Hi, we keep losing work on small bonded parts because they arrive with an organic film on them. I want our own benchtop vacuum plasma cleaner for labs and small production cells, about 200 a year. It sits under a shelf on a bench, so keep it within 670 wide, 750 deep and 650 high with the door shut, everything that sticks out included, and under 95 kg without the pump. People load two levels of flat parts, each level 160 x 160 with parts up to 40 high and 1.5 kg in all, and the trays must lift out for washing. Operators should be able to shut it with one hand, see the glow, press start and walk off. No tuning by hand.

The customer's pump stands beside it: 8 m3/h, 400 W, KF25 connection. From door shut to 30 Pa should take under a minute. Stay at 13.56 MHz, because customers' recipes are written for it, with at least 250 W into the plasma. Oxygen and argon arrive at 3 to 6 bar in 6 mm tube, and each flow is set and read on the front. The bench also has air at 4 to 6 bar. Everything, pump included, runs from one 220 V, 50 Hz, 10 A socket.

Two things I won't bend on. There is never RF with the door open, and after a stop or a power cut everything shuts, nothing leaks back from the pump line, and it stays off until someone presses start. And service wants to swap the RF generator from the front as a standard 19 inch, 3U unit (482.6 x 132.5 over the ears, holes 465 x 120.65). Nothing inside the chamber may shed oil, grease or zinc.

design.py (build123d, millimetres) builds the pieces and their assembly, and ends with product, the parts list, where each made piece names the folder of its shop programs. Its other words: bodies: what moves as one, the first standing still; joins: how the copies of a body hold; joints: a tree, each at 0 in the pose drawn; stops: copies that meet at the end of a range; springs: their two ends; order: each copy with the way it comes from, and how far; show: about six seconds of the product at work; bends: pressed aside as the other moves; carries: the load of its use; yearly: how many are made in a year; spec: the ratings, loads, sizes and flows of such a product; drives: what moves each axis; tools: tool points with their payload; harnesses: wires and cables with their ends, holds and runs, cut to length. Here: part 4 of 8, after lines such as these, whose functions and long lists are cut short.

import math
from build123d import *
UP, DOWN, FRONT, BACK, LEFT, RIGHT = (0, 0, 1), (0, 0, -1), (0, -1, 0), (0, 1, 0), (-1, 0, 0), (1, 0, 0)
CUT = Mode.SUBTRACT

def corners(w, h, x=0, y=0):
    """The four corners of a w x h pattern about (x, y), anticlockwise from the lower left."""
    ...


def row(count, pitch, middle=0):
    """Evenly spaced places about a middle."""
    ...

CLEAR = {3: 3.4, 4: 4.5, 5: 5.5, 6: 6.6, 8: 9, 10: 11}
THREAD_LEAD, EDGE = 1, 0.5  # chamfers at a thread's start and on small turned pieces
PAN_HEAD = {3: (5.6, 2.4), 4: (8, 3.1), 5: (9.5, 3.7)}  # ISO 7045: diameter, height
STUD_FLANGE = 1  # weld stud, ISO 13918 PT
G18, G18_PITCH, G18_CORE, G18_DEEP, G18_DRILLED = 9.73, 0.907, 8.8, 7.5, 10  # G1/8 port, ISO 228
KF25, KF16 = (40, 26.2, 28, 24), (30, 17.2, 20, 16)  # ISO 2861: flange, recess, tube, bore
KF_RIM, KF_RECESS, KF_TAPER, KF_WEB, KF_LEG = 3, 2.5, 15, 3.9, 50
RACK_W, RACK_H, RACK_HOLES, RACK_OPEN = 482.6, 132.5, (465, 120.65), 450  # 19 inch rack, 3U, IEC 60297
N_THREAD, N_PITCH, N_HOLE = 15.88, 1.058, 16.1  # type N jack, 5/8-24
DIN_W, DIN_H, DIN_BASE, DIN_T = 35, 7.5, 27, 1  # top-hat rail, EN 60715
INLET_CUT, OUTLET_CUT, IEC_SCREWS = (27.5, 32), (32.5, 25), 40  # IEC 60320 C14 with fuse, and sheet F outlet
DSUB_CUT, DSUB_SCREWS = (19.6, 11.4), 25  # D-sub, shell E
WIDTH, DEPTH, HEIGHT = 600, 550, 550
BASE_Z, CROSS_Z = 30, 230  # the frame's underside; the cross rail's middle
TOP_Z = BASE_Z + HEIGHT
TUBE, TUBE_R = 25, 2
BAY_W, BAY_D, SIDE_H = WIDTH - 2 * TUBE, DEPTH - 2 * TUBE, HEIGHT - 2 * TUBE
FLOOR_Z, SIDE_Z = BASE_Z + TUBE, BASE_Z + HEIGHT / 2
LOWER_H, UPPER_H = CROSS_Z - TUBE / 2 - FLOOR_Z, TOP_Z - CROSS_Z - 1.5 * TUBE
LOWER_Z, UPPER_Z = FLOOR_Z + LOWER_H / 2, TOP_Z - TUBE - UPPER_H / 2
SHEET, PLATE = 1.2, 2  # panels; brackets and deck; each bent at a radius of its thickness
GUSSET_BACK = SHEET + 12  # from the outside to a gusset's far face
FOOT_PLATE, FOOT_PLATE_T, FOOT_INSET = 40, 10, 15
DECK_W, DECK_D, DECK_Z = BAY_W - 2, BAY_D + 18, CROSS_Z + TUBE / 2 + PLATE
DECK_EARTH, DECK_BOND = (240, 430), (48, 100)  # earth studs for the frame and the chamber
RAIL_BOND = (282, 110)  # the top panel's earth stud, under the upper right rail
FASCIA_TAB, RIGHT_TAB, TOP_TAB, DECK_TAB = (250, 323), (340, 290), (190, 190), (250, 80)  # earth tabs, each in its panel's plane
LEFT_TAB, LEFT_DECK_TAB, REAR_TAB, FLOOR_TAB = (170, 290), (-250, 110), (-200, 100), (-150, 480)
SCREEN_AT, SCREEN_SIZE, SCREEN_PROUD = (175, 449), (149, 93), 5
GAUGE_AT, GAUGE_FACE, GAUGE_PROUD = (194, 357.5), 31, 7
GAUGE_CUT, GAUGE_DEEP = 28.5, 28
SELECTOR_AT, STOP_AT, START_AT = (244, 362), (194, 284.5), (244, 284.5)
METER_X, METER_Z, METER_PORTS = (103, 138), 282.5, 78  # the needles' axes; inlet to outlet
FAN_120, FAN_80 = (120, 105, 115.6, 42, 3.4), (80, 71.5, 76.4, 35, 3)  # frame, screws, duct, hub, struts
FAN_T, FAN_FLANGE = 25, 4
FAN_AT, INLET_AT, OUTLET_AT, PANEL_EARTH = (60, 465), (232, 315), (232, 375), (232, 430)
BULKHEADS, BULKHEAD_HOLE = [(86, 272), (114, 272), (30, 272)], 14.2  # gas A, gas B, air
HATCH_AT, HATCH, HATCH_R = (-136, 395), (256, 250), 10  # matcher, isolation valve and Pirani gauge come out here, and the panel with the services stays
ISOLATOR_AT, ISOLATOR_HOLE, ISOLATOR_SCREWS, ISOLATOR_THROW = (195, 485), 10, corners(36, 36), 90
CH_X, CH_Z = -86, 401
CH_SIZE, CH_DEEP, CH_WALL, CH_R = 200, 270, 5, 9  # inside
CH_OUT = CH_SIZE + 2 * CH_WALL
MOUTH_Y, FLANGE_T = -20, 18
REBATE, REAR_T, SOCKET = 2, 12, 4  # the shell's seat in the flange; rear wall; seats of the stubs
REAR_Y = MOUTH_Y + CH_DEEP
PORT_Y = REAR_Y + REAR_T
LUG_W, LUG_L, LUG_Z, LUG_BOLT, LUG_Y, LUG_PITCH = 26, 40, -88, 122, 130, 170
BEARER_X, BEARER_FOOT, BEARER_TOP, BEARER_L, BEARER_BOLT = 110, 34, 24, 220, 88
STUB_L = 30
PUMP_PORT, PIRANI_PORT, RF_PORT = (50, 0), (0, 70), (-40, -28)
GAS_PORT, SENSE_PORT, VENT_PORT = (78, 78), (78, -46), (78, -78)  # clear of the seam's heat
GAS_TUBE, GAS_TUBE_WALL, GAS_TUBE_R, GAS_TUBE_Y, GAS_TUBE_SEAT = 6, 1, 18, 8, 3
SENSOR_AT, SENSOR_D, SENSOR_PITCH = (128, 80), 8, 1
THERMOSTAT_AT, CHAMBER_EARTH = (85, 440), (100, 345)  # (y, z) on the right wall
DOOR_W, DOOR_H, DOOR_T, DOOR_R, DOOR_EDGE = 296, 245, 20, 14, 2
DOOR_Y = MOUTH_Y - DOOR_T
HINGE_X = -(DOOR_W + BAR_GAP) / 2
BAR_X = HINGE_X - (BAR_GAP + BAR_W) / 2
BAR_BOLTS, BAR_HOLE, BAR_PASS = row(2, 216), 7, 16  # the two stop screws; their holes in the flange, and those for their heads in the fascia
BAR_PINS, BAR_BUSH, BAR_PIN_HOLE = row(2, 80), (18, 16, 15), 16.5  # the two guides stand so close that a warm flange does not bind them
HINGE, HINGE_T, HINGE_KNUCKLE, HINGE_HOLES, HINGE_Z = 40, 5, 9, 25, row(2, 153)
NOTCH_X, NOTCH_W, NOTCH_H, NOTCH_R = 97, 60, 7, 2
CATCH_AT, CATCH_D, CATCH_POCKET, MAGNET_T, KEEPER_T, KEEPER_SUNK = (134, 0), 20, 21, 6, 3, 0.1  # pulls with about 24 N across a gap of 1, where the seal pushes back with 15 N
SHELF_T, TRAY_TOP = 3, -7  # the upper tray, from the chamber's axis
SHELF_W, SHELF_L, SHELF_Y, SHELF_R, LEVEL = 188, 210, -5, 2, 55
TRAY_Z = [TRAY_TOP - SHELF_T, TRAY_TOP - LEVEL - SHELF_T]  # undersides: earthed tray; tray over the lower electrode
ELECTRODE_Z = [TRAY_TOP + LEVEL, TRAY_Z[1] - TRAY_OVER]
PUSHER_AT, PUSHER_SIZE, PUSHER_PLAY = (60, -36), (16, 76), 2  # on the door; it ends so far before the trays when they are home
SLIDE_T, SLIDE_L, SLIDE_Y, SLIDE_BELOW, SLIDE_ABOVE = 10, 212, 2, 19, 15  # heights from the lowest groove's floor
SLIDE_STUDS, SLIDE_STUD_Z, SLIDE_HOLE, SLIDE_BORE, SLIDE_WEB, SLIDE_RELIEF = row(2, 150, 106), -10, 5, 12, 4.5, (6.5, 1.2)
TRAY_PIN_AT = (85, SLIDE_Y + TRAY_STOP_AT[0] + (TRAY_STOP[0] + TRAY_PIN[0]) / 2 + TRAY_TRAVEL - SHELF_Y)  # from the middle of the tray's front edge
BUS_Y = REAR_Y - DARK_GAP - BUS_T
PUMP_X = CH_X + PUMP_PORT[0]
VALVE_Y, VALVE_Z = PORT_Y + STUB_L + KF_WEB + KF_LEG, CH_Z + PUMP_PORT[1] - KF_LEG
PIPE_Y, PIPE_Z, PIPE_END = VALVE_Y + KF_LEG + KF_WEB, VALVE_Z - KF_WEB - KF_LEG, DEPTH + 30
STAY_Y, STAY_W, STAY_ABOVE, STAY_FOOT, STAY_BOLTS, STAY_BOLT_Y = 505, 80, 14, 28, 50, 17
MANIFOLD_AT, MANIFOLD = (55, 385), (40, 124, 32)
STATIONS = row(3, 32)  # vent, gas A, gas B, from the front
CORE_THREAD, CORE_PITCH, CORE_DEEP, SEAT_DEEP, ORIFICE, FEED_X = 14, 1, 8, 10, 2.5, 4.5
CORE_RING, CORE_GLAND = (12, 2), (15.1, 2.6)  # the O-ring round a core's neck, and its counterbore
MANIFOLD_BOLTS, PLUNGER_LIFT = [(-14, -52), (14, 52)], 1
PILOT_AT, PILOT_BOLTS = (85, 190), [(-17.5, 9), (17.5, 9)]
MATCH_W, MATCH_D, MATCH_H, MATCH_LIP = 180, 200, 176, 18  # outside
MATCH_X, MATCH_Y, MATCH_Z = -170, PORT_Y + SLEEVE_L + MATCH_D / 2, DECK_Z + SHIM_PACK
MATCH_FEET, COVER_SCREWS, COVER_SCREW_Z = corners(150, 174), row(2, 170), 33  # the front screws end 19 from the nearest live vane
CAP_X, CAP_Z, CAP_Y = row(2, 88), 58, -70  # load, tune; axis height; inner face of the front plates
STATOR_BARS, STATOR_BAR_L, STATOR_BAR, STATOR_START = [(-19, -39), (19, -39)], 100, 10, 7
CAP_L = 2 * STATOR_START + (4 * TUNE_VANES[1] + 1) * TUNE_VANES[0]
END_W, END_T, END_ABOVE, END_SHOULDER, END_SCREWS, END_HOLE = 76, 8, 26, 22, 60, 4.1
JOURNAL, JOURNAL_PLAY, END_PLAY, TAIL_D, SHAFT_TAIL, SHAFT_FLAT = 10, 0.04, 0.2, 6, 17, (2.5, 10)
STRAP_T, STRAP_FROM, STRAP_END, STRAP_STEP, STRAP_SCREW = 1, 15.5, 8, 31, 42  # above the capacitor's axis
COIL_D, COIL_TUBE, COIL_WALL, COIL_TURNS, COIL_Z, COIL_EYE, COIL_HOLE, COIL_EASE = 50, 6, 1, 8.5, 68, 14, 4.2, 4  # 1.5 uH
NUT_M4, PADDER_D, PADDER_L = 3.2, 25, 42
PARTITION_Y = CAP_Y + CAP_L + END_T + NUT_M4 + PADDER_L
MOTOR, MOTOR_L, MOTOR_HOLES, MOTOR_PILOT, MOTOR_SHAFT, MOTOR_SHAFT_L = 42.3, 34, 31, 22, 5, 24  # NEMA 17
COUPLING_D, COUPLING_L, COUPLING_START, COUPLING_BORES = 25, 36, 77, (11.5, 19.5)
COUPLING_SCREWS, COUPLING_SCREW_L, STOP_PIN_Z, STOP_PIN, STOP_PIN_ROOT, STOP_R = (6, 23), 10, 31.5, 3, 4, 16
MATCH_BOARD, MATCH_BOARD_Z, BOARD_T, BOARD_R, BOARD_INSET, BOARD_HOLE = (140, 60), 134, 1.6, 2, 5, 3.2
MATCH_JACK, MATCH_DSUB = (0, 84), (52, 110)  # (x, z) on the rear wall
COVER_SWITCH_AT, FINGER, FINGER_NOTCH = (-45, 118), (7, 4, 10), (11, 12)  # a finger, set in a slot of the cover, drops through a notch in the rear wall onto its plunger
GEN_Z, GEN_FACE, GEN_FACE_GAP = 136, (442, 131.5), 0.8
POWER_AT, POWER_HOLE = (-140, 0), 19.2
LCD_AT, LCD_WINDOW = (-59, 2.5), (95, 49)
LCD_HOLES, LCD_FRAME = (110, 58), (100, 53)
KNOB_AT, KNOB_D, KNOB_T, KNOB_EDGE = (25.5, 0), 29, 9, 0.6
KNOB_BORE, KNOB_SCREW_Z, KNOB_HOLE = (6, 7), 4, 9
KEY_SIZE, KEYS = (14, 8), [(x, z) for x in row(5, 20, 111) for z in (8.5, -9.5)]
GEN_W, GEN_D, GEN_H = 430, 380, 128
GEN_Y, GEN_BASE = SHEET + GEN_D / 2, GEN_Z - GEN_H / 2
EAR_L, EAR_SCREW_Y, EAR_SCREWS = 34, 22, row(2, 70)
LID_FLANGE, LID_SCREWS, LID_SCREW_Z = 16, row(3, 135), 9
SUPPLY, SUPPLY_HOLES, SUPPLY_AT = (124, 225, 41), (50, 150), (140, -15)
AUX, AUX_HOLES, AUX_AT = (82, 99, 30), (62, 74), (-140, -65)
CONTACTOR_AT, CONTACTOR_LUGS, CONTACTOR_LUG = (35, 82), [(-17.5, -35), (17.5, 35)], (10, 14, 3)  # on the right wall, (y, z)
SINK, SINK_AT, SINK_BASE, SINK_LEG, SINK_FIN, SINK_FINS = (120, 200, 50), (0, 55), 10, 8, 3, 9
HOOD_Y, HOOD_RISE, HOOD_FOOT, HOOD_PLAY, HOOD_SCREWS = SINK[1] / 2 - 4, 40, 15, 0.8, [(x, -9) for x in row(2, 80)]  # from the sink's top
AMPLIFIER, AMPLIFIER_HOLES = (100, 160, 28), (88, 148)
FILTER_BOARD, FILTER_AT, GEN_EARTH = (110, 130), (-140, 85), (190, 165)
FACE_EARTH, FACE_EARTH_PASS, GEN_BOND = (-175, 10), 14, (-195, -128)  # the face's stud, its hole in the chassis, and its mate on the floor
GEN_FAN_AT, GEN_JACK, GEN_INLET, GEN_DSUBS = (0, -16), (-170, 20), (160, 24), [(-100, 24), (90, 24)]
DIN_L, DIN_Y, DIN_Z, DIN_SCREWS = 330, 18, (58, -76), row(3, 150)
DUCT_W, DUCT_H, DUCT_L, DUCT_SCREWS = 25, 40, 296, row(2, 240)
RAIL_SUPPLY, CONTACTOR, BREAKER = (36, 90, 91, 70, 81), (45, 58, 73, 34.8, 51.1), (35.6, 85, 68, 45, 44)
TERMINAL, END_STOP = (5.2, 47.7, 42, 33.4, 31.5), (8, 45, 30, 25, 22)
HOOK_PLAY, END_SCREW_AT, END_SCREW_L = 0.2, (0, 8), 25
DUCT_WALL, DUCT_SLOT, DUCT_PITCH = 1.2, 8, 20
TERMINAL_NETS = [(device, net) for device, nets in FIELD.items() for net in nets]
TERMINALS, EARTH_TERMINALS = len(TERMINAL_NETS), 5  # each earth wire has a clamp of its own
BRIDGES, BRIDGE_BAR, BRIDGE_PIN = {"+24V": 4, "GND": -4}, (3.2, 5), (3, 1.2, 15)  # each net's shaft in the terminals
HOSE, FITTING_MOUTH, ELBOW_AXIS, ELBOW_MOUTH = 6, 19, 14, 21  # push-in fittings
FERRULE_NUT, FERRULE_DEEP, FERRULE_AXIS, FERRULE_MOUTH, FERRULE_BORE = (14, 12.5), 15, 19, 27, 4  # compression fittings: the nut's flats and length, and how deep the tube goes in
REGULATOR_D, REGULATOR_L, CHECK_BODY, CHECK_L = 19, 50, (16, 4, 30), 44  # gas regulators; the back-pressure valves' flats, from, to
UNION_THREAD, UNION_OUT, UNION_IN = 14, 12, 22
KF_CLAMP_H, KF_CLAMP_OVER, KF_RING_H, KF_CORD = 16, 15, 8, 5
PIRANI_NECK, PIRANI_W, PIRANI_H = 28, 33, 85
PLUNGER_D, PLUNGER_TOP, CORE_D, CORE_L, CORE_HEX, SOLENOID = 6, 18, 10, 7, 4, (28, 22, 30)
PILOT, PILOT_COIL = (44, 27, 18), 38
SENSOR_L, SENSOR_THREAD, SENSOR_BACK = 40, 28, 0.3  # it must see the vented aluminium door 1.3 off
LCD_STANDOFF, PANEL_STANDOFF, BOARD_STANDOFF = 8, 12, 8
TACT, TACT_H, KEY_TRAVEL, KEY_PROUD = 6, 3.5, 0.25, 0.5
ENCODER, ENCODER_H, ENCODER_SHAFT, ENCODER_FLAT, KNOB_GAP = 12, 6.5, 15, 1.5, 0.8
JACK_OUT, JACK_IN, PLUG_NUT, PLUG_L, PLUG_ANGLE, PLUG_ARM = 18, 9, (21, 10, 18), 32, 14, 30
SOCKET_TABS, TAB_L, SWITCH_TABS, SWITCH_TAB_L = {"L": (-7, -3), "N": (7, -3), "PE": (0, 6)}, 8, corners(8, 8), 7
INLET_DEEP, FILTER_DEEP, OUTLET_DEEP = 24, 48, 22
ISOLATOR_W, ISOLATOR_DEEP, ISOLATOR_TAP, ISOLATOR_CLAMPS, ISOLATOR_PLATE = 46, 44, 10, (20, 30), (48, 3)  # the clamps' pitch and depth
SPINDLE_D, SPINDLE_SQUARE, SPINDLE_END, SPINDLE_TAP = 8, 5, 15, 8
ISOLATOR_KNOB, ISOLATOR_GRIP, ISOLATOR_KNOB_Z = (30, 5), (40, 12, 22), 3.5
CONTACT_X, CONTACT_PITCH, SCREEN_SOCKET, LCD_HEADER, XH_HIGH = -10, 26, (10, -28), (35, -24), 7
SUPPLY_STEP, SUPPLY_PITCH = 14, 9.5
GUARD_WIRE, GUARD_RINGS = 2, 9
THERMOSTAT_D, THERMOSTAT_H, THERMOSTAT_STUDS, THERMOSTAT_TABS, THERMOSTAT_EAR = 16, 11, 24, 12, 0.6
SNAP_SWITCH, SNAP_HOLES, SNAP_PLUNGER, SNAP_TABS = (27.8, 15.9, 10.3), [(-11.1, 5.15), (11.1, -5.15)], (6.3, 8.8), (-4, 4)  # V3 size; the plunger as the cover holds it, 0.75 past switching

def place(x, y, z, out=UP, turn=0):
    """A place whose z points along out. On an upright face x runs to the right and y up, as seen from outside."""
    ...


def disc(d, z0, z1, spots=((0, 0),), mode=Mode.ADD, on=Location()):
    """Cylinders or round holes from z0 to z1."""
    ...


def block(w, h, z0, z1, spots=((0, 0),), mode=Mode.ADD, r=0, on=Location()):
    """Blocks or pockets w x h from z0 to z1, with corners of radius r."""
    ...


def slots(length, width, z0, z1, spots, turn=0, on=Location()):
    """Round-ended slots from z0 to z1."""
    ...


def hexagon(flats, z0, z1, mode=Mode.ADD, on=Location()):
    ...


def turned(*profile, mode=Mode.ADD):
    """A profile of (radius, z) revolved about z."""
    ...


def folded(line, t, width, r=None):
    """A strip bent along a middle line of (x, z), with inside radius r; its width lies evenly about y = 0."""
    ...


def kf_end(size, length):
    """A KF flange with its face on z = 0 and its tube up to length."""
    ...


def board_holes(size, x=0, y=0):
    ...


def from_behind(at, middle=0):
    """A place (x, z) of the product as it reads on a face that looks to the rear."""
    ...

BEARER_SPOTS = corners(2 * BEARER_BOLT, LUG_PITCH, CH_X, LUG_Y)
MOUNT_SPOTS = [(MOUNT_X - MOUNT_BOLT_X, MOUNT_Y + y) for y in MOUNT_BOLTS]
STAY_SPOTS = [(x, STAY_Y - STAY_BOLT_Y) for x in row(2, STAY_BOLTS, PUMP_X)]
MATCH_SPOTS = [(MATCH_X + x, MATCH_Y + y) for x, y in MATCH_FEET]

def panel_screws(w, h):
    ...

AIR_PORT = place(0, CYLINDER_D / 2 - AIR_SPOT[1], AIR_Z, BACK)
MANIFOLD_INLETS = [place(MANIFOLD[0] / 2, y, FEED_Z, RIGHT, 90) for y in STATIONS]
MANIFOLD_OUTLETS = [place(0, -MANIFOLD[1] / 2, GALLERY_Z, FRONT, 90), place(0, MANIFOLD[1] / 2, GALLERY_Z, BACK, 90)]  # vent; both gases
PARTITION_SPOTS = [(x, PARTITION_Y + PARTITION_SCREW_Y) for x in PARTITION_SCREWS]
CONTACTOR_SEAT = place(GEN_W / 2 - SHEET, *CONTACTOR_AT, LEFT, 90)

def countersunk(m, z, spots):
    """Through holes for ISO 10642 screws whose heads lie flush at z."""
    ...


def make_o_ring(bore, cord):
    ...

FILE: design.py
# ---- Generator's display, keys and encoder; z = 0 is the face of their board

def make_lcd_module():
    with BuildPart() as module:
        block(LCD_HOLES[0] + 8, LCD_HOLES[1] + 8, -BOARD_T, 0)
        block(*LCD_FRAME, 0, LCD_STANDOFF - 1)
        disc(BOARD_HOLE, -BOARD_T, 0, corners(*LCD_HOLES), CUT)
        block(19, 7.4, -BOARD_T - XH_HIGH, -BOARD_T, [LCD_HEADER])  # JST XH header, 6 ways
        block(17.5, 5.9, -BOARD_T - XH_HIGH, -BOARD_T - 2, [LCD_HEADER], CUT)
    return module.part


def make_key_switch():
    with BuildPart() as switch:
        block(TACT, TACT, 0, TACT_H)
        disc(4.8, 2 - KEY_TRAVEL, 3, mode=CUT)
        disc(3.6, 3, TACT_H, mode=CUT)
    return switch.part


def make_key():
    with BuildPart() as key:
        block(*KEY_SIZE, TACT_H + 1, PANEL_STANDOFF + PLATE + KEY_PROUD, r=0.8)
        chamfer(key.edges().group_by(Axis.Z)[-1], 0.3)
        disc(3.5, 2, TACT_H + 1)
        disc(4.6, 2, 3)
    return key.part


def make_encoder():
    with BuildPart() as body:
        block(ENCODER, ENCODER, 0, ENCODER_H)
        disc(7, ENCODER_H, ENCODER_H + 5)
        disc(KNOB_BORE[0] + 0.06, 2, ENCODER_H + 5, mode=CUT)
        disc(9.4, 2, 4, mode=CUT)
    return body.part


def make_encoder_shaft():
    end = ENCODER_H + ENCODER_SHAFT
    with BuildPart() as shaft:
        disc(KNOB_BORE[0], 2, end)
        disc(9, 2, 4)
        block(KNOB_BORE[0], 2, end - KNOB_BORE[1], end, [(0, -ENCODER_FLAT - 1)], CUT)
    return shaft.part


# ================================================================ Bought vacuum and gas parts

def make_centring_ring(size):
    lip, bore = size[1] - 0.2, size[3]
    with BuildPart() as centring:
        disc(lip, -KF_RING_H / 2, KF_RING_H / 2)
        disc(lip + 2, -KF_WEB / 2, KF_WEB / 2)
        disc(bore, -KF_RING_H, KF_RING_H, mode=CUT)
    return centring.part


def make_centring_seal(size):
    return make_o_ring(size[1] + 1.8, KF_CORD)


def clamp_bolt_place(size):
    return place((size[0] + KF_CLAMP_OVER) / 2 + 8, 0, 0, FRONT)


def make_kf_clamp_half(size):
    """The half at +y, with a 15 degree groove: its knuckle lies at -x, its forked lug at +x."""
    rim, outside, bore, half = size[0] / 2, (size[0] + KF_CLAMP_OVER) / 2, size[0] / 2 - 4, KF_CLAMP_H / 2
    mouth, root = (KF_RIM + KF_WEB / 2 + 0.02 + (rim - r) * math.tan(math.radians(KF_TAPER)) for r in (bore, rim + 1))
    with BuildPart() as clamp:
        disc(2 * outside, -half, half)
        block(22, 18, -half, half, [(outside + 3, 0)])
        split(bisect_by=Plane(place(0, 1, 0, BACK)))
        block(12.4, 12.4, -half, 0, [(-outside - 4, 0)], CUT)
        disc(12, 0, half, [(-outside - 4, 0)])
        turned((0, -half), (bore, -half), (bore, -mouth), (rim + 1, -root), (rim + 1, root), (bore, mouth), (bore, half), (0, half), mode=CUT)
        slots(15.4, 5.4, -10, 10, [(5, 0)], on=clamp_bolt_place(size))
    return clamp.part


def make_kf_clamp_bolt(size):
    on = clamp_bolt_place(size)
    with BuildPart() as bolt:
        disc(5, -13, 25, on=on)
        disc(10, -13, -9, on=on)  # eye
        disc(11, 9, 17, on=on)  # wing nut
        block(3, 26, 13, 23, on=on)
    return bolt.part


def make_kf_elbow():
    """Its ports look to -z and +x."""
    bend = KF_LEG - 20
    with BuildPart() as elbow:
        with BuildSketch(Plane.XY.offset(-bend)):
            Circle(KF25[2] / 2)
            Circle(KF25[3] / 2, mode=CUT)
        revolve(axis=Axis((bend, 0, -bend), BACK), revolution_arc=90)
        with Locations(place(0, 0, -KF_LEG), place(KF_LEG, 0, 0, LEFT)):
            add(kf_end(KF25, KF_LEG - bend))
    return elbow.part


def make_pirani_port():
    with BuildPart() as port:
        add(kf_end(KF16, PIRANI_NECK))
        disc(KF16[2], PIRANI_NECK - 2, PIRANI_NECK)
    return port.part


def make_pirani_head():
    with BuildPart() as head:
        block(PIRANI_W, PIRANI_W, PIRANI_NECK, PIRANI_H - 6, r=4)
        block(27, 12.5, PIRANI_H - 6, PIRANI_H)
        block(21, 8, PIRANI_H - 12, PIRANI_H, mode=CUT)
    return head.part


def make_straight_fitting(thread, long, flats):
    with BuildPart() as fitting:
        disc(thread, -long, 0)
        hexagon(flats, 0, 5)
        disc(11.8, 2, FITTING_MOUTH)
        disc(HOSE, 3, FITTING_MOUTH, mode=CUT)
        disc(thread * 0.45, -long, 3, mode=CUT)
    return fitting.part


def make_elbow_fitting(thread, long, flats):
    """The mouth looks to +x."""
    mouth = place(0, 0, ELBOW_AXIS, RIGHT)
    with BuildPart() as elbow:
        disc(thread, -long, 0)
        hexagon(flats, 0, 5)
        block(12.8, 12.8, 5, ELBOW_AXIS + 6.4, r=4)
        disc(11.8, 0, ELBOW_MOUTH, on=mouth)
        disc(HOSE, 5, ELBOW_MOUTH, mode=CUT, on=mouth)
        disc(3, 0, 5, mode=CUT, on=mouth)
        disc(thread * 0.45, -long, ELBOW_AXIS + 2, mode=CUT)
    return elbow.part


def ferrule_end(mouth, on=Location()):
    """The neck and nut of a twin-ferrule end for 6 mm tube, whose mouth lies at that height."""
    flats, long = FERRULE_NUT
    disc(10, mouth - FERRULE_MOUTH, mouth, on=on)
    hexagon(flats, mouth - long, mouth, on=on)
    disc(HOSE, mouth - FERRULE_DEEP, mouth, mode=CUT, on=on)


def make_compression_fitting(angled):
    """G1/8, with an O-ring under its hexagon; an angled one's mouth looks to +x."""
    end = place(0, 0, FERRULE_AXIS, RIGHT) if angled else Location()
    with BuildPart() as fitting:
        disc(G18, -6, 0)
        hexagon(FERRULE_NUT[0], 0, 6)
        if angled:
            block(11, 11, 6, FERRULE_AXIS + 5.5, r=2)
        ferrule_end(FERRULE_MOUTH, end)
        disc(FERRULE_BORE - 0.5, 0, FERRULE_MOUTH, mode=CUT, on=end)
        disc(FERRULE_BORE, -6, FERRULE_AXIS + 2, mode=CUT)
    return fitting.part


def make_back_pressure_valve():
    """Stands by its tube stub in an elbow, whose mouth is z = 0; its poppet and spring are left out"""
    with BuildPart() as valve:
        disc(HOSE, -FERRULE_DEEP, CHECK_BODY[1])
        hexagon(*CHECK_BODY)
        ferrule_end(CHECK_L)
        disc(FERRULE_BORE, -FERRULE_DEEP, CHECK_L, mode=CUT)
    return valve.part


def make_gas_regulator():
    """Screws into a gas bulkhead, whose inner end is z = 0; its piston and spring are left out"""
    with BuildPart() as regulator:
        disc(G18, -6, 0)
        hexagon(17, 0, 6)
        disc(REGULATOR_D, 6, REGULATOR_L - UNION_OUT)
        disc(11.8, 6, REGULATOR_L)
        disc(HOSE, REGULATOR_L - 15, REGULATOR_L, mode=CUT)
        disc(3, -6, REGULATOR_L, mode=CUT)
    return regulator.part


def make_sintered_filter():
    with BuildPart() as cup:
        disc(G18, -6, 0)
        hexagon(13, 0, 4)
        turned((0, 4), (5.5, 4), (4, 20), (0, 20))
        disc(5, -6, 17, mode=CUT)
    return cup.part


def make_bulkhead_union(port=HOSE, deep=15):
    """A push-in mouth outside, and a port of that size inside."""
    with BuildPart() as union:
        disc(UNION_THREAD, -UNION_IN, 0)
        hexagon(17, 0, 4)
        disc(11.8, 0, UNION_OUT)
        disc(HOSE, UNION_OUT - 15, UNION_OUT, mode=CUT)
        disc(port, -UNION_IN, deep - UNION_IN, mode=CUT)
        disc(4, -UNION_IN, UNION_OUT, mode=CUT)
    return union.part


def make_solenoid_core():
    """Screws into the manifold, whose top is z = 0."""
    top = CORE_HEX + SOLENOID[2]
    with BuildPart() as core:
        disc(CORE_THREAD, -CORE_L, -CORE_GLAND[1])
        disc(CORE_RING[0], -CORE_GLAND[1], 0)
        hexagon(17, 0, CORE_HEX)
        disc(CORE_D, 0, top)
        hexagon(14, top, top + 4)
        disc(PLUNGER_D + 0.1, -CORE_DEEP, PLUNGER_TOP + PLUNGER_LIFT, mode=CUT)
    return core.part


def make_solenoid_coil():
    w, d, h = SOLENOID
    with BuildPart() as coil:
        block(w, d, CORE_HEX, CORE_HEX + h, r=2)
        disc(CORE_D, 0, CORE_HEX + h, mode=CUT)
    return coil.part


PILOT_PORTS = [place(0, PILOT[1] / 2, PILOT[2] / 2, BACK, 90)] + [place(x, -PILOT[1] / 2, PILOT[2] / 2, FRONT, 180) for x in row(2, 16)]  # outlet, supply, exhaust


def make_pilot_valve():
    with BuildPart() as body:
        block(*PILOT[:2], 0, PILOT[2])
        disc(3.3, 0, PILOT[2], PILOT_BOLTS, CUT)
        for port in PILOT_PORTS:
            disc(G18, -G18_DEEP, 0, mode=CUT, on=port)
    return body.part


def make_pilot_coil():
    with BuildPart() as coil:
        block(PILOT_COIL, PILOT[1] - 4, 0, PILOT[2], [((PILOT[0] + PILOT_COIL) / 2, 0)])
        block(18, 28, 1, PILOT[2] - 1, [(PILOT[0] / 2 + PILOT_COIL - 13, 24)], r=2)  # plug
    return coil.part


# ================================================================ Bought electrics

def make_door_sensor():
    with BuildPart() as sensor:
        disc(SENSOR_D, -SENSOR_THREAD, 0)
        disc(SENSOR_D - 1.5, -SENSOR_L, 0)
    return sensor.part

def make_thermostat():
    """The cap lies on the chamber's wall at z = 0."""
    with BuildPart() as thermostat:
        disc(THERMOSTAT_D, 0, THERMOSTAT_H)
        fillet(thermostat.edges().sort_by(Axis.Z)[-1], EDGE)
        block(THERMOSTAT_STUDS + 8, 9, STUD_FLANGE, STUD_FLANGE + THERMOSTAT_EAR, r=4)
        disc(CLEAR[3], 0, THERMOSTAT_H, [(x, 0) for x in row(2, THERMOSTAT_STUDS)], CUT)
        block(0.8, 6.3, THERMOSTAT_H, THERMOSTAT_H + TAB_L, [(x, 0) for x in row(2, THERMOSTAT_TABS)])
    return thermostat.part


def make_cover_switch():
    """Lies on its side at z = 0, with the plunger toward +y and the tabs toward +x."""
    (long, high, thick), (x, top) = SNAP_SWITCH, SNAP_PLUNGER
    with BuildPart() as switch:
        block(long, high, 0, thick, r=2.8)
        block(2.8, 2, thick / 2 - 2, thick / 2 + 2, [(x, top - 1)])
        block(2 * SWITCH_TAB_L, 0.5, thick / 2 - 2.4, thick / 2 + 2.4, [(long / 2, y) for y in SNAP_TABS])
        disc(3.1, 0, thick, SNAP_HOLES, CUT)
    return switch.part


def make_fan_frame(fan):
    side, screws, duct, hub, struts = fan
    with BuildPart() as frame:
        for z in (0, FAN_T - FAN_FLANGE):
            block(side, side, z, z + FAN_FLANGE, r=4)
        disc(side - 0.4, 0, FAN_T)
        disc(duct, 0, FAN_T, mode=CUT)
        disc(hub, 0, struts)
        disc(8, 0, FAN_T - 6)  # bearing tube
        block(duct + 1, 4.4, 0, struts)
        block(4.4, duct + 1, 0, struts)
        disc(4.3, 0, FAN_T, corners(screws, screws), CUT)
    return frame.part


def make_fan_rotor(fan):
    _, _, duct, hub, struts = fan
    low, high = struts + 0.4, FAN_T - 0.5
    with BuildPart() as blade:
        for r, lean in ((hub / 2 - 4, 50), (duct / 2, 35)):
            with BuildSketch(Plane(place(r, 0, (low + high) / 2, RIGHT, lean))):
                Rectangle((high - low - 3) / math.sin(math.radians(lean)), 1.2)
        loft()
        disc(duct - 3, low, high, mode=Mode.INTERSECT)
    with BuildPart() as rotor:
        disc(hub, low, high)
        with PolarLocations(0, 7):
            add(blade.part)
        disc(8.06, low, FAN_T - 6, mode=CUT)
    return rotor.part


def make_fan_guard(fan):
    """Rings of wire on two crossed spokes with an eye at each end."""
    _, screws, duct, _, _ = fan
    with BuildPart() as guard:
        with BuildSketch():
            for k in range(GUARD_RINGS, 0, -1):
                Circle(duct / 2 * k / GUARD_RINGS)
                Circle(duct / 2 * k / GUARD_RINGS - GUARD_WIRE, mode=CUT)
            for turn in (45, -45):
                Rectangle(math.hypot(screws, screws), 2 * GUARD_WIRE, rotation=turn)
        extrude(amount=GUARD_WIRE)
        disc(CLEAR[4] + 2 * GUARD_WIRE, 0, GUARD_WIRE, corners(screws, screws))
        disc(CLEAR[4], 0, GUARD_WIRE, corners(screws, screws), CUT)
    return guard.part


def make_motor():
    """The flange lies on z = 0 and the shaft points up."""
    with BuildPart() as motor:
        block(MOTOR, MOTOR, -MOTOR_L, 0)
        chamfer(motor.edges().filter_by(Axis.Z), 4)
        disc(MOTOR_PILOT, 0, PLATE)
        disc(MOTOR_SHAFT + 0.06, 4 - MOTOR_L, PLATE, mode=CUT)
        disc(3, -4.5, 0, corners(MOTOR_HOLES, MOTOR_HOLES), CUT)
    return motor.part


def make_motor_shaft():
    with BuildPart() as shaft:
        disc(MOTOR_SHAFT, 4 - MOTOR_L, MOTOR_SHAFT_L)
        block(MOTOR_SHAFT, 1, MOTOR_SHAFT_L - 15, MOTOR_SHAFT_L, [(0, MOTOR_SHAFT / 2)], CUT)
    return shaft.part


def make_padder():
    with BuildPart() as padder:
        disc(PADDER_D, 6, PADDER_L - 6)
        fillet(padder.edges().filter_by(GeomType.CIRCLE), 3)
        disc(10, 0, PADDER_L)
        disc(4, 0, 9, mode=CUT)
        disc(4, PADDER_L - 9, PADDER_L, mode=CUT)
    return padder.part


def make_n_jack():
    """Type N bulkhead jack; the wall's outer face is z = 0."""
    with BuildPart() as jack:
        disc(N_THREAD, -JACK_IN, JACK_OUT)
        hexagon(19, 0, 3)
        disc(8.1, JACK_OUT - 9, JACK_OUT, mode=CUT)
        disc(3, -JACK_IN - 4, JACK_OUT - 4)
    return jack.part


def make_n_plug(angled):
    """The coaxial cable's plug; the jack's end is z = 0, and an angled one leads the cable to -y."""
    nut, grip, long = PLUG_NUT
    with BuildPart() as plug:
        disc(nut, -grip, long - grip)
        if angled:
            block(14, 14, 0, PLUG_ANGLE + 7)
            disc(8, 0, PLUG_ARM, on=place(0, 0, PLUG_ANGLE, FRONT))
        else:
            disc(14, 0, PLUG_L - 14)
            disc(8, 0, PLUG_L)
        disc(N_THREAD, -grip, 0, mode=CUT)
    return plug.part


def make_dsub():
    with BuildPart() as socket:
        block(30.8, 12.5, 0, 1, r=1)
        with BuildSketch() as shell:
            Trapezoid(17, 8, 80)
            fillet(shell.vertices(), 2)
        extrude(amount=7)
        block(DSUB_CUT[0] - 0.6, DSUB_CUT[1] - 0.6, -6, 0, r=2)
        disc(BOARD_HOLE, 0, 1, [(x, 0) for x in row(2, DSUB_SCREWS)], CUT)
    return socket.part


def make_jack_screw():
    with BuildPart() as screw:
        hexagon(4.75, 0, 5)
        disc(3, -8, 0)
        disc(2.5, 1, 5, mode=CUT)
    return screw.part


def mains_socket(cut, deep):
    """Flange with two screw lugs, and the body behind the panel."""
    lugs = [(x, 0) for x in row(2, IEC_SCREWS)]
    with BuildPart() as socket:
        block(cut[0] + 3.5, cut[1] + 4, 0, 3, r=2)
        block(IEC_SCREWS + 10, 11, 0, 3, r=5)
        block(cut[0] - 0.5, cut[1] - 0.5, -deep, 0, r=2)
        block(0.8, 6.3, -deep - TAB_L, -deep, list(SOCKET_TABS.values()))
        countersunk(3, 3, lugs)
    return socket.part


def make_mains_inlet(deep):
    """IEC 60320 C14 over its fuse drawer."""
    with BuildPart() as inlet:
        add(mains_socket(INLET_CUT, deep))
        with BuildSketch(Plane.XY.offset(3)) as mouth, Locations((0, 6)):
            Rectangle(24.4, 16.4)
        extrude(mouth.sketch, -17, mode=CUT)
        block(2, 4, -14, 0, [(-7, 4), (7, 4), (0, 8)])
        block(8, 2, 1, 3, [(0, -6)], CUT)
    return inlet.part


def make_pump_outlet():
    """IEC 60320 sheet F."""
    with BuildPart() as outlet:
        add(mains_socket(OUTLET_CUT, OUTLET_DEEP))
        block(2.4, 5, -14, 3, [(-7, -2), (7, -2), (0, 2)], CUT)
    return outlet.part


def make_isolator_body():
    """Lies behind the panel, whose face is z = 0; the supply comes in from below and leaves above."""
    pitch, deep = ISOLATOR_CLAMPS
    with BuildPart() as body:
        block(ISOLATOR_W, ISOLATOR_W, -ISOLATOR_DEEP, -SHEET, r=4)
        disc(SPINDLE_D + 0.1, 4 - ISOLATOR_DEEP, 0, mode=CUT)
        disc(2 * SPINDLE_D + 0.4, -12, -8, mode=CUT)
        disc(4, -SHEET - ISOLATOR_TAP, 0, ISOLATOR_SCREWS, CUT)
        disc(6, -ISOLATOR_DEEP, -deep - 6, corners(pitch, ISOLATOR_W - 10), CUT)  # terminal screws
    return body.part


def make_isolator_spindle():
    with BuildPart() as spindle:
        disc(SPINDLE_D, 4 - ISOLATOR_DEEP, ISOLATOR_KNOB_Z)
        disc(2 * SPINDLE_D, -12, -8)  # detent wheel
        block(SPINDLE_SQUARE, SPINDLE_SQUARE, 0, SPINDLE_END)
        disc(3, SPINDLE_END - SPINDLE_TAP, SPINDLE_END, mode=CUT)
    return spindle.part


def make_isolator_plate():
    side, thick = ISOLATOR_PLATE
    with BuildPart() as plate:
        block(side, side, 0, thick, r=3)
        disc(ISOLATOR_HOLE, 0, thick, mode=CUT)
        disc(CLEAR[4], 0, thick, ISOLATOR_SCREWS, CUT)
    return plate.part


def make_isolator_knob():
    """Its grip stands upright at on."""
    (d, thick), (long, wide, high) = ISOLATOR_KNOB, ISOLATOR_GRIP
    with BuildPart() as knob:
        with BuildSketch(Plane.XY.offset(ISOLATOR_KNOB_Z)):
            SlotOverall(long, wide, rotation=90)
        extrude(amount=high, taper=3)
        fillet(knob.edges().group_by(Axis.Z)[-1], 1)
        disc(d, ISOLATOR_KNOB_Z, ISOLATOR_KNOB_Z + thick)
        block(SPINDLE_SQUARE, SPINDLE_SQUARE, 0, SPINDLE_END, mode=CUT)
        disc(CLEAR[3], 0, ISOLATOR_KNOB_Z + high, mode=CUT)
        disc(PAN_HEAD[3][0] + 0.6, SPINDLE_END + PLATE, ISOLATOR_KNOB_Z + high, mode=CUT)
    return knob.part


def supply_ways(size):
    return row(int(size[0] / SUPPLY_PITCH) - 1, SUPPLY_PITCH)


def make_power_supply(size, holes, m):
    w, length, h = size
    with BuildPart() as supply:
        block(w, length, 0, h)
        block(w, 2 * SUPPLY_STEP, h / 2, h, [(0, length / 2)], CUT)
        disc(6, h / 2 - 2, h / 2, [(x, (length - SUPPLY_STEP) / 2) for x in supply_ways(size)], CUT)  # terminal screws
        disc(m, 0, m + 2, corners(*holes), CUT)
    return supply.part


def make_amplifier():
    screws = corners(*AMPLIFIER_HOLES)
    with BuildPart() as module:
        block(*AMPLIFIER[:2], 0, AMPLIFIER[2], r=2)
        block(14, 14, 6, AMPLIFIER[2], screws, CUT)
        disc(CLEAR[4], 0, 6, screws, CUT)
    return module.part


def make_din_rail():
    """Lies on the mounting plate at z = 0 and runs along y."""
    base, brim, low, high = (DIN_BASE - DIN_T) / 2, DIN_W / 2, DIN_T / 2, DIN_H - DIN_T / 2
    with BuildPart() as rail:
        add(folded([(-brim, high), (-base, high), (-base, low), (base, low), (base, high), (brim, high)], DIN_T, DIN_L, 0.5))
        slots(15, 5.2, 0, DIN_T, [(0, y) for y in row(13, 25)], 90)
    return rail.part


def clamp_ways(size):
    count = 2 if size == BREAKER else max(1, int(size[0] / 8))
    return row(count, size[0] / count)


def make_rail_device(size, ways=None):
    """Hooks over a rail that runs along x; the mounting plate is z = 0."""
    w, h, deep, nose, shoulder = size
    with BuildPart() as device:
        block(w, h, 2, DIN_H + shoulder)
        block(w, nose, 2, DIN_H + deep)
        block(w, DIN_W - 3, 2, DIN_H, mode=CUT)
        block(w, DIN_W + HOOK_PLAY, DIN_H - DIN_T - HOOK_PLAY, DIN_H, mode=CUT)
        disc(3.5, DIN_H + shoulder - 5, DIN_H + shoulder, [(x, y) for x in ways or clamp_ways(size) for y in row(2, (h + nose) / 2)], CUT)  # terminal screws
    return device.part


def make_rf_contactor():
    """Is screwed to a wall, z = 0, by two lugs."""
    (w, h, deep, nose, shoulder), (wide, long, thick) = CONTACTOR, CONTACTOR_LUG
    with BuildPart() as contactor:
        block(w, h, 0, shoulder)
        block(w, nose, 0, deep)
        block(wide, long, 0, thick, CONTACTOR_LUGS, r=1)
        disc(CLEAR[4], 0, thick, CONTACTOR_LUGS, CUT)
        disc(3.5, shoulder - 5, shoulder, [(x, y) for x in clamp_ways(CONTACTOR) for y in row(2, (h + nose) / 2)], CUT)  # terminal screws
    return contactor.part


def make_end_stop():
    """Its screw bears on the rail's floor, and draws the hooks up under the flanges."""
    with BuildPart() as stop:
        add(make_rail_device(END_STOP))
        disc(3, DIN_H, END_SCREW_L, [END_SCREW_AT], CUT)
        disc(PAN_HEAD[3][0] + 0.4, END_SCREW_L - 1, DIN_H + END_STOP[2], [END_SCREW_AT], CUT)
    return stop.part


def make_main_breaker():
    """Both poles' levers are tied by a bar, and stand at on."""
    face = DIN_H + BREAKER[2]
    lever = Location((0, 0, face - 3), (-35, 0, 0))
    with BuildPart() as breaker:
        add(make_rail_device(BREAKER))
        for x in clamp_ways(BREAKER):
            disc(14, x - 4, x + 4, on=place(0, 0, face - 3, RIGHT))
            block(8, 4, 0, 12, [(x, 0)], on=lever)
        block(BREAKER[0] - 4, 5, 11, 15, r=1, on=lever)
    return breaker.part


def make_vented_device(size):
    """Cooling slots in the top and the bottom of its front."""
    w, _, deep, nose, shoulder = size
    with BuildPart() as device:
        add(make_rail_device(size))
        block(2, 3, DIN_H + shoulder + 2, DIN_H + deep - 3, [(x, y) for x in clamp_ways(size) for y in row(2, nose)], CUT)
    return device.part


TERMINAL_TOP = DIN_H + TERMINAL[2]


def make_terminal_strip():
    """The feed-through terminals come latched together and marked; the origin lies on the first."""
    pitch, *section = TERMINAL
    length, middle = TERMINALS * pitch, (TERMINALS - 1) * pitch / 2
    ways = row(TERMINALS, pitch, middle)
    with BuildPart() as strip:
        with Locations((middle, 0)):
            add(make_rail_device((length, *section), row(TERMINALS, pitch)))
        block(length, BRIDGE_BAR[0], TERMINAL_TOP - BRIDGE_BAR[1], TERMINAL_TOP, [(middle, y) for y in BRIDGES.values()], CUT)
        block(*BRIDGE_PIN[:2], TERMINAL_TOP - BRIDGE_PIN[2], TERMINAL_TOP, [(x, y) for x in ways for y in BRIDGES.values()], CUT)
    return strip.part


def make_bridge(net):
    """Keeps its pins only at the terminals of its net; the origin lies on the first terminal."""
    pins = [(k * TERMINAL[0], BRIDGES[net]) for k, (_, name) in enumerate(TERMINAL_NETS) if name == net]
    (start, y), (end, _) = pins[0], pins[-1]
    with BuildPart() as bridge:
        block(end - start + TERMINAL[0], BRIDGE_BAR[0], -BRIDGE_BAR[1], 0, [((start + end) / 2, y)])
        block(*BRIDGE_PIN[:2], -BRIDGE_PIN[2], 0, pins)
    return bridge.part


def make_duct():
    with BuildPart() as duct:
        block(DUCT_L, DUCT_W, 0, DUCT_H)
        block(DUCT_L, DUCT_W - 2 * DUCT_WALL, DUCT_WALL, DUCT_H, mode=CUT)
        block(DUCT_L, 1, DUCT_H - 4, DUCT_H - 2.5, [(0, y) for y in row(2, DUCT_W)], CUT)  # grooves for the lid
        block(DUCT_SLOT, DUCT_W, 8, DUCT_H, [(x, 0) for x in row(round(DUCT_L / DUCT_PITCH), DUCT_PITCH)], CUT)
        disc(CLEAR[4], 0, DUCT_WALL, [(x, 0) for x in DUCT_SCREWS], CUT)
    return duct.part


def make_duct_lid():
    with BuildPart() as lid:
        block(DUCT_L, DUCT_W + 2 * DUCT_WALL, DUCT_H - 4, DUCT_H + DUCT_WALL)
        block(DUCT_L, DUCT_W, DUCT_H - 2.5, DUCT_H, mode=CUT)
        block(DUCT_L, DUCT_W - 1, DUCT_H - 4, DUCT_H, mode=CUT)
    return lid.part


# ================================================================ Places

def on(frames, spots=((0, 0),), z=0, out=UP, turn=0):
    """Places at spots (x, y) and height z in each of the frames."""
    return [frame * place(x, y, z, out, turn) for frame in (frames if isinstance(frames, list) else [frames]) for x, y in spots]


def along(frames, heights, spots=((0, 0),)):
    return [frame * place(x, y, z) for frame in frames for z in heights for x, y in spots]


def pair(pitch):
    return [(x, 0) for x in row(2, pitch)]


# ---- Cabinet
FASCIA, DECK, FLOOR = place(0, 0, 0, FRONT), place(0, 0, DECK_Z), place(0, 0, FLOOR_Z)
SERVICE = place(0, DEPTH, 0, BACK)
SERVICE_COVER = SERVICE * place(*from_behind(HATCH_AT), 0)
OPENINGS = [(place(0, 0, UPPER_Z, FRONT), BAY_W, UPPER_H), (place(0, DEPTH, UPPER_Z, BACK), BAY_W, UPPER_H), (place(0, DEPTH, LOWER_Z, BACK), BAY_W, LOWER_H),
            (place(-WIDTH / 2, DEPTH / 2, SIDE_Z, LEFT), BAY_D, SIDE_H), (place(WIDTH / 2, DEPTH / 2, SIDE_Z, RIGHT), BAY_D, SIDE_H), (place(0, DEPTH / 2, TOP_Z), BAY_W, BAY_D)]
PANELS, PANEL_WAYS = [frame for frame, _, _ in OPENINGS], [FRONT, BACK, BACK, LEFT, RIGHT, UP]
GUSSETS = [frame * place(x, y, -GUSSET_BACK, turn=90 * k) for frame, w, h in OPENINGS for k, (x, y) in enumerate(corners(w, h))]
PANEL_SCREWS = [p for frame, w, h in OPENINGS for p in on(frame, panel_screws(w, h))]
RACK_SCREWS = on(FASCIA, corners(*RACK_HOLES, 0, GEN_Z))
FRAME_X, FRAME_Y, FRAME_Z = row(2, WIDTH - TUBE), row(2, DEPTH - TUBE, DEPTH / 2), row(2, HEIGHT - TUBE, SIDE_Z)
POSTS = [place(x, y, SIDE_Z, out, 90) for y in FRAME_Y for x, out in zip(FRAME_X, (RIGHT, LEFT))]
SIDE_RAILS = [place(x, DEPTH / 2, z, turn=90) for x, z in [(x, z) for z in FRAME_Z for x in FRAME_X] + [(x, CROSS_Z) for x in row(2, 2 * BEARER_X, CH_X)]]
FEET = [place(x, y, 0, turn=90 * k) for k, (x, y) in enumerate(corners(WIDTH - 2 * FOOT_INSET, DEPTH - 2 * FOOT_INSET, 0, DEPTH / 2))]
DECK_BOLTS = on(DECK, BEARER_SPOTS + MOUNT_SPOTS + STAY_SPOTS)

# ---- Chamber and door
MOUTH, DOOR, REAR_WALL = (place(CH_X, y, CH_Z, FRONT) for y in (MOUTH_Y, DOOR_Y, REAR_Y))
LUG_BOLTS = on(place(CH_X, LUG_Y, CH_Z + LUG_Z), corners(2 * LUG_BOLT, LUG_PITCH))
LUGS = [place(CH_X + x, y, CH_Z + LUG_Z, turn=180 * (x < 0)) for x, y in corners(CH_OUT, LUG_PITCH, 0, LUG_Y)]
SLIDE_Z = [ELECTRODE_Z[0], TRAY_Z[0], ELECTRODE_Z[1]]
LEFT_SLIDES = [place(CH_X - CH_SIZE / 2, SLIDE_Y, CH_Z + z, RIGHT) for z in SLIDE_Z]
RIGHT_SLIDES = [place(CH_X + CH_SIZE / 2, SLIDE_Y, CH_Z + z, LEFT) for z in SLIDE_Z]
TRAY_PINS = on([place(CH_X, SHELF_Y, CH_Z + z) for z in TRAY_Z], [TRAY_PIN_AT], SHELF_T)
TRAY_STOPS = on(RIGHT_SLIDES[1:], [(0, SLIDE_ABOVE)], out=BACK)
WALL_STUDS = on(LEFT_SLIDES, [(x, SLIDE_STUD_Z) for x in SLIDE_STUDS]) + on(RIGHT_SLIDES, [(-x, SLIDE_STUD_Z) for x in SLIDE_STUDS])
TUBE_HOLDER = place(CH_X - CH_SIZE / 2, GAS_TUBE_Y, CH_Z + GAS_PORT[1], RIGHT)
FEEDTHROUGH = place(CH_X + RF_PORT[0], PORT_Y, CH_Z + RF_PORT[1], BACK)
BUS = place(CH_X + RF_PORT[0], BUS_Y, CH_Z, FRONT)
BAFFLE = REAR_WALL * place(*PUMP_PORT, 0, turn=90)
RIGHT_WALL = place(CH_X + CH_OUT / 2, 0, 0, RIGHT)
THERMOSTAT = RIGHT_WALL * place(*THERMOSTAT_AT, 0)
REST = place(CH_X + NOTCH_X, MOUTH_Y, CH_Z - DOOR_H / 2)
HINGES = on(DOOR, [(HINGE_X, z) for z in HINGE_Z])
BAR_GUIDES, BAR_STOPS = (on(MOUTH, [(BAR_X, z) for z in heights], out=DOWN) for heights in (BAR_PINS, BAR_BOLTS))
BAR_SPRING_SEATS = on(MOUTH, [(BAR_X, z) for z in HINGE_Z])
MAGNET, KEEPER = MOUTH * place(*CATCH_AT, 0), MOUTH * place(*CATCH_AT, KEEPER_SUNK, DOWN)
PUSHER = MOUTH * place(*PUSHER_AT, 0, DOWN)

# ---- Controls
SCREEN, GAUGE, SELECTOR, STOP, START = on(FASCIA, [SCREEN_AT, GAUGE_AT, SELECTOR_AT, STOP_AT, START_AT])
METERS = on(FASCIA, [(x, METER_Z) for x in METER_X])
METER_STUDS = on(METERS, [(0, 0), (0, METER_PORTS)])

# ---- Pump line, gas and air
STUB_Y = PORT_Y + STUB_L
VALVE = place(PUMP_X, VALVE_Y, VALVE_Z, turn=-90)
PIRANI = place(CH_X + PIRANI_PORT[0], STUB_Y + KF_WEB, CH_Z + PIRANI_PORT[1], BACK)
KF25_JOINTS = [place(PUMP_X, STUB_Y + KF_WEB / 2, VALVE_Z + KF_LEG, BACK, 180), place(PUMP_X, VALVE_Y, VALVE_Z - KF_WEB / 2, DOWN), place(PUMP_X, PIPE_Y - KF_WEB / 2, PIPE_Z, BACK, 180)]
KF16_JOINT = PIRANI * place(0, 0, -KF_WEB / 2, turn=90)
PIPE_LUG = place(PUMP_X, STAY_Y + PLATE / 2, PIPE_Z, BACK)
GAS_BLOCK, PILOT_VALVE = DECK * place(*MANIFOLD_AT, 0), DECK * place(*PILOT_AT, 0, turn=-90)
SOLENOIDS = on(GAS_BLOCK, [(0, y) for y in STATIONS], MANIFOLD[2])
# gas, sensing and vent on the chamber; gas A and B into the manifold, vent and gas out of it
ELBOWS = on(REAR_WALL, [GAS_PORT, SENSE_PORT, VENT_PORT], -REAR_T, DOWN) + [GAS_BLOCK * port for port in MANIFOLD_INLETS[1:] + MANIFOLD_OUTLETS]
ELBOW_ENDS = on(ELBOWS, [(FERRULE_MOUTH, 0)], FERRULE_AXIS, RIGHT)
CHECK_VALVES = ELBOW_ENDS[3:5]
AIR_ELBOWS = [PILOT_VALVE * port for port in PILOT_PORTS[:2]]  # outlet, supply
VALVE_FITTING = VALVE * AIR_PORT
GAUGE_FITTING = GAUGE * place(0, 0, -GAUGE_DEEP, DOWN)
UNIONS = on(SERVICE, [from_behind(at) for at in BULKHEADS])
UNION_ENDS = on(UNIONS, z=-UNION_IN, out=DOWN)
CABINET_FAN, MAINS_INLET, PUMP_OUTLET, ISOLATOR = on(SERVICE, [from_behind(at) for at in (FAN_AT, INLET_AT, OUTLET_AT, ISOLATOR_AT)])

# ---- Matcher
MATCHER = place(MATCH_X, MATCH_Y, MATCH_Z)
MATCH_SEATS = [DECK * place(x, y, 0, turn=turn) for (x, y), turn in zip(MATCH_SPOTS, (-90, 0, 0, 90))]
LOAD, TUNE = CAPACITORS = on(MATCHER, [(x, CAP_Y) for x in CAP_X], CAP_Z, BACK)
PARTITION = MATCHER * place(0, PARTITION_Y, 0, BACK)
MOTORS = on(CAPACITORS, z=PARTITION_Y + PLATE - CAP_Y, out=DOWN, turn=180)
COUPLINGS = on(CAPACITORS, z=COUPLING_START)
SET_SCREWS = [coupling * place(0, flat + COUPLING_SCREW_L, z, BACK) for coupling in COUPLINGS for flat, z in zip((SHAFT_FLAT[0], MOTOR_SHAFT / 2 - 0.5), COUPLING_SCREWS)]
EYE_NUT = END_T + NUT_M4 + 2 * COIL_WALL
COIL_NUTS = [TUNE * place(*STATOR_BARS[1], CAP_L + EYE_NUT), LOAD * place(*STATOR_BARS[0], -EYE_NUT, DOWN)]
FEED_STUD = LOAD * place(*STATOR_BARS[0], CAP_L + END_T + NUT_M4)
MATCH_BOARD_POSTS = on(PARTITION, board_holes(MATCH_BOARD, 0, MATCH_BOARD_Z))
MATCH_REAR = MATCHER * place(0, MATCH_D / 2, 0, BACK)
COVER_SWITCH = MATCHER * place(COVER_SWITCH_AT[0], MATCH_D / 2 - PLATE, COVER_SWITCH_AT[1], FRONT)
MATCH_EARTH = MATCHER * place(CAP_X[0], -MATCH_D / 2, CAP_Z + STRAP_SCREW, FRONT)
COVER_SIDES = on([MATCHER * place(x, 0, COVER_SCREW_Z, out) for x, out in zip(row(2, MATCH_W), (LEFT, RIGHT))], [(y, 0) for y in COVER_SCREWS])
MATCH_SCREWS = on(MATCHER, PARTITION_SPOTS, 0, DOWN) + on(MATCHER, PARTITION_SPOTS, MATCH_H) + COVER_SIDES

# ---- Generator
CHASSIS, GEN_FRONT, GEN_REAR = place(0, GEN_Y, GEN_BASE), place(0, SHEET, GEN_Z, FRONT), place(0, SHEET + GEN_D, GEN_Z, BACK)
HOOD = CHASSIS * place(SINK_AT[0], SINK_AT[1] + HOOD_Y, SHEET + SINK[2])
GEN_SIDES = list(zip(row(2, GEN_W), (LEFT, RIGHT)))
EAR_PLACES = [place(x, SHEET + EAR_SCREW_Y, GEN_Z + z, out) for x, out in GEN_SIDES for z in EAR_SCREWS]
LID_PLACES = [place(x, GEN_Y + y, GEN_BASE + GEN_H - LID_SCREW_Z, out) for x, out in GEN_SIDES for y in LID_SCREWS] + on(GEN_REAR, [(x, GEN_H / 2 - LID_SCREW_Z) for x in LID_SCREWS])
GEN_CORNERS = [CHASSIS * place(x, y, GEN_H / 2, out) for (x, y), out in zip(corners(GEN_W - 2 * SHEET, GEN_D - 2 * SHEET), (RIGHT, BACK, LEFT, FRONT))]
POWER, KNOB = GEN_FRONT * place(*POWER_AT, PLATE), GEN_FRONT * place(*KNOB_AT, PLATE + KNOB_GAP)
LCD, ENCODER_PLACE = GEN_FRONT * place(*LCD_AT, -LCD_STANDOFF), GEN_FRONT * place(*KNOB_AT, -PANEL_STANDOFF)
KEY_PLACES = on(GEN_FRONT, KEYS, -PANEL_STANDOFF)
SUPPLY_PLACE, AUX_PLACE = CHASSIS * place(*SUPPLY_AT, SHEET), CHASSIS * place(*AUX_AT, SHEET, turn=180)
AMPLIFIER_PLACE = CHASSIS * place(*SINK_AT, SHEET + SINK[2])
RF_CONTACTOR = CHASSIS * CONTACTOR_SEAT
FILTER_POSTS = on(CHASSIS, board_holes(FILTER_BOARD, *FILTER_AT))
GEN_FAN, GEN_MAINS = on(GEN_REAR, [from_behind(GEN_FAN_AT), from_behind(GEN_INLET)])

# ---- Sockets, studs and fans on several walls
N_JACKS = [MATCH_REAR * place(*from_behind(MATCH_JACK), 0), GEN_REAR * place(*from_behind(GEN_JACK), 0)]
DSUBS = on(MATCH_REAR, [from_behind(MATCH_DSUB)]) + on(GEN_REAR, [from_behind(at) for at in GEN_DSUBS])
SOCKET_SCREWS = on([GEN_MAINS, MAINS_INLET, PUMP_OUTLET], pair(IEC_SCREWS))
EARTH_STUDS = [DECK * place(*DECK_EARTH, 0), SERVICE * place(*from_behind(PANEL_EARTH), -SHEET, DOWN), CHASSIS * place(*GEN_EARTH, SHEET),
               DECK * place(*DECK_BOND, 0), CHASSIS * place(*GEN_BOND, SHEET), place(*RAIL_BOND, TOP_Z - TUBE, DOWN), GEN_FRONT * place(*FACE_EARTH, 0, DOWN), RIGHT_WALL * place(*CHAMBER_EARTH, 0)]
TAB_HOSTS, EARTH_TABS = zip(("Upper fascia-1", FASCIA * place(*FASCIA_TAB, -SHEET, DOWN)), ("Side panel-2", place(WIDTH / 2 - SHEET, *RIGHT_TAB, LEFT)),
                            ("Top panel-1", place(*TOP_TAB, TOP_Z - SHEET, DOWN)), ("Deck-1", DECK * place(*DECK_TAB, 0)), ("Deck-1", DECK * place(*LEFT_DECK_TAB, 0)),
                            ("Side panel-1", place(SHEET - WIDTH / 2, *LEFT_TAB, RIGHT)), ("Rear panel-1", place(REAR_TAB[0], DEPTH - SHEET, REAR_TAB[1], FRONT)),
                            ("Floor-1", FLOOR * place(*FLOOR_TAB, 0)))
EARTH_SEATS = on(EARTH_STUDS, z=STUD_FLANGE + NUT_M4)
FAN_GUARD = CABINET_FAN * place(0, 0, -SHEET - FAN_T - GUARD_WIRE, DOWN)
FAN_SCREWS = on(GEN_FAN, corners(FAN_80[1], FAN_80[1])) + on([CABINET_FAN, FAN_GUARD], corners(FAN_120[1], FAN_120[1]))
FAN_NUTS = on(FAN_SCREWS[:8], z=-SHEET - FAN_FLANGE, out=DOWN) + on(FAN_SCREWS[8:], z=-GUARD_WIRE - FAN_FLANGE, out=DOWN)
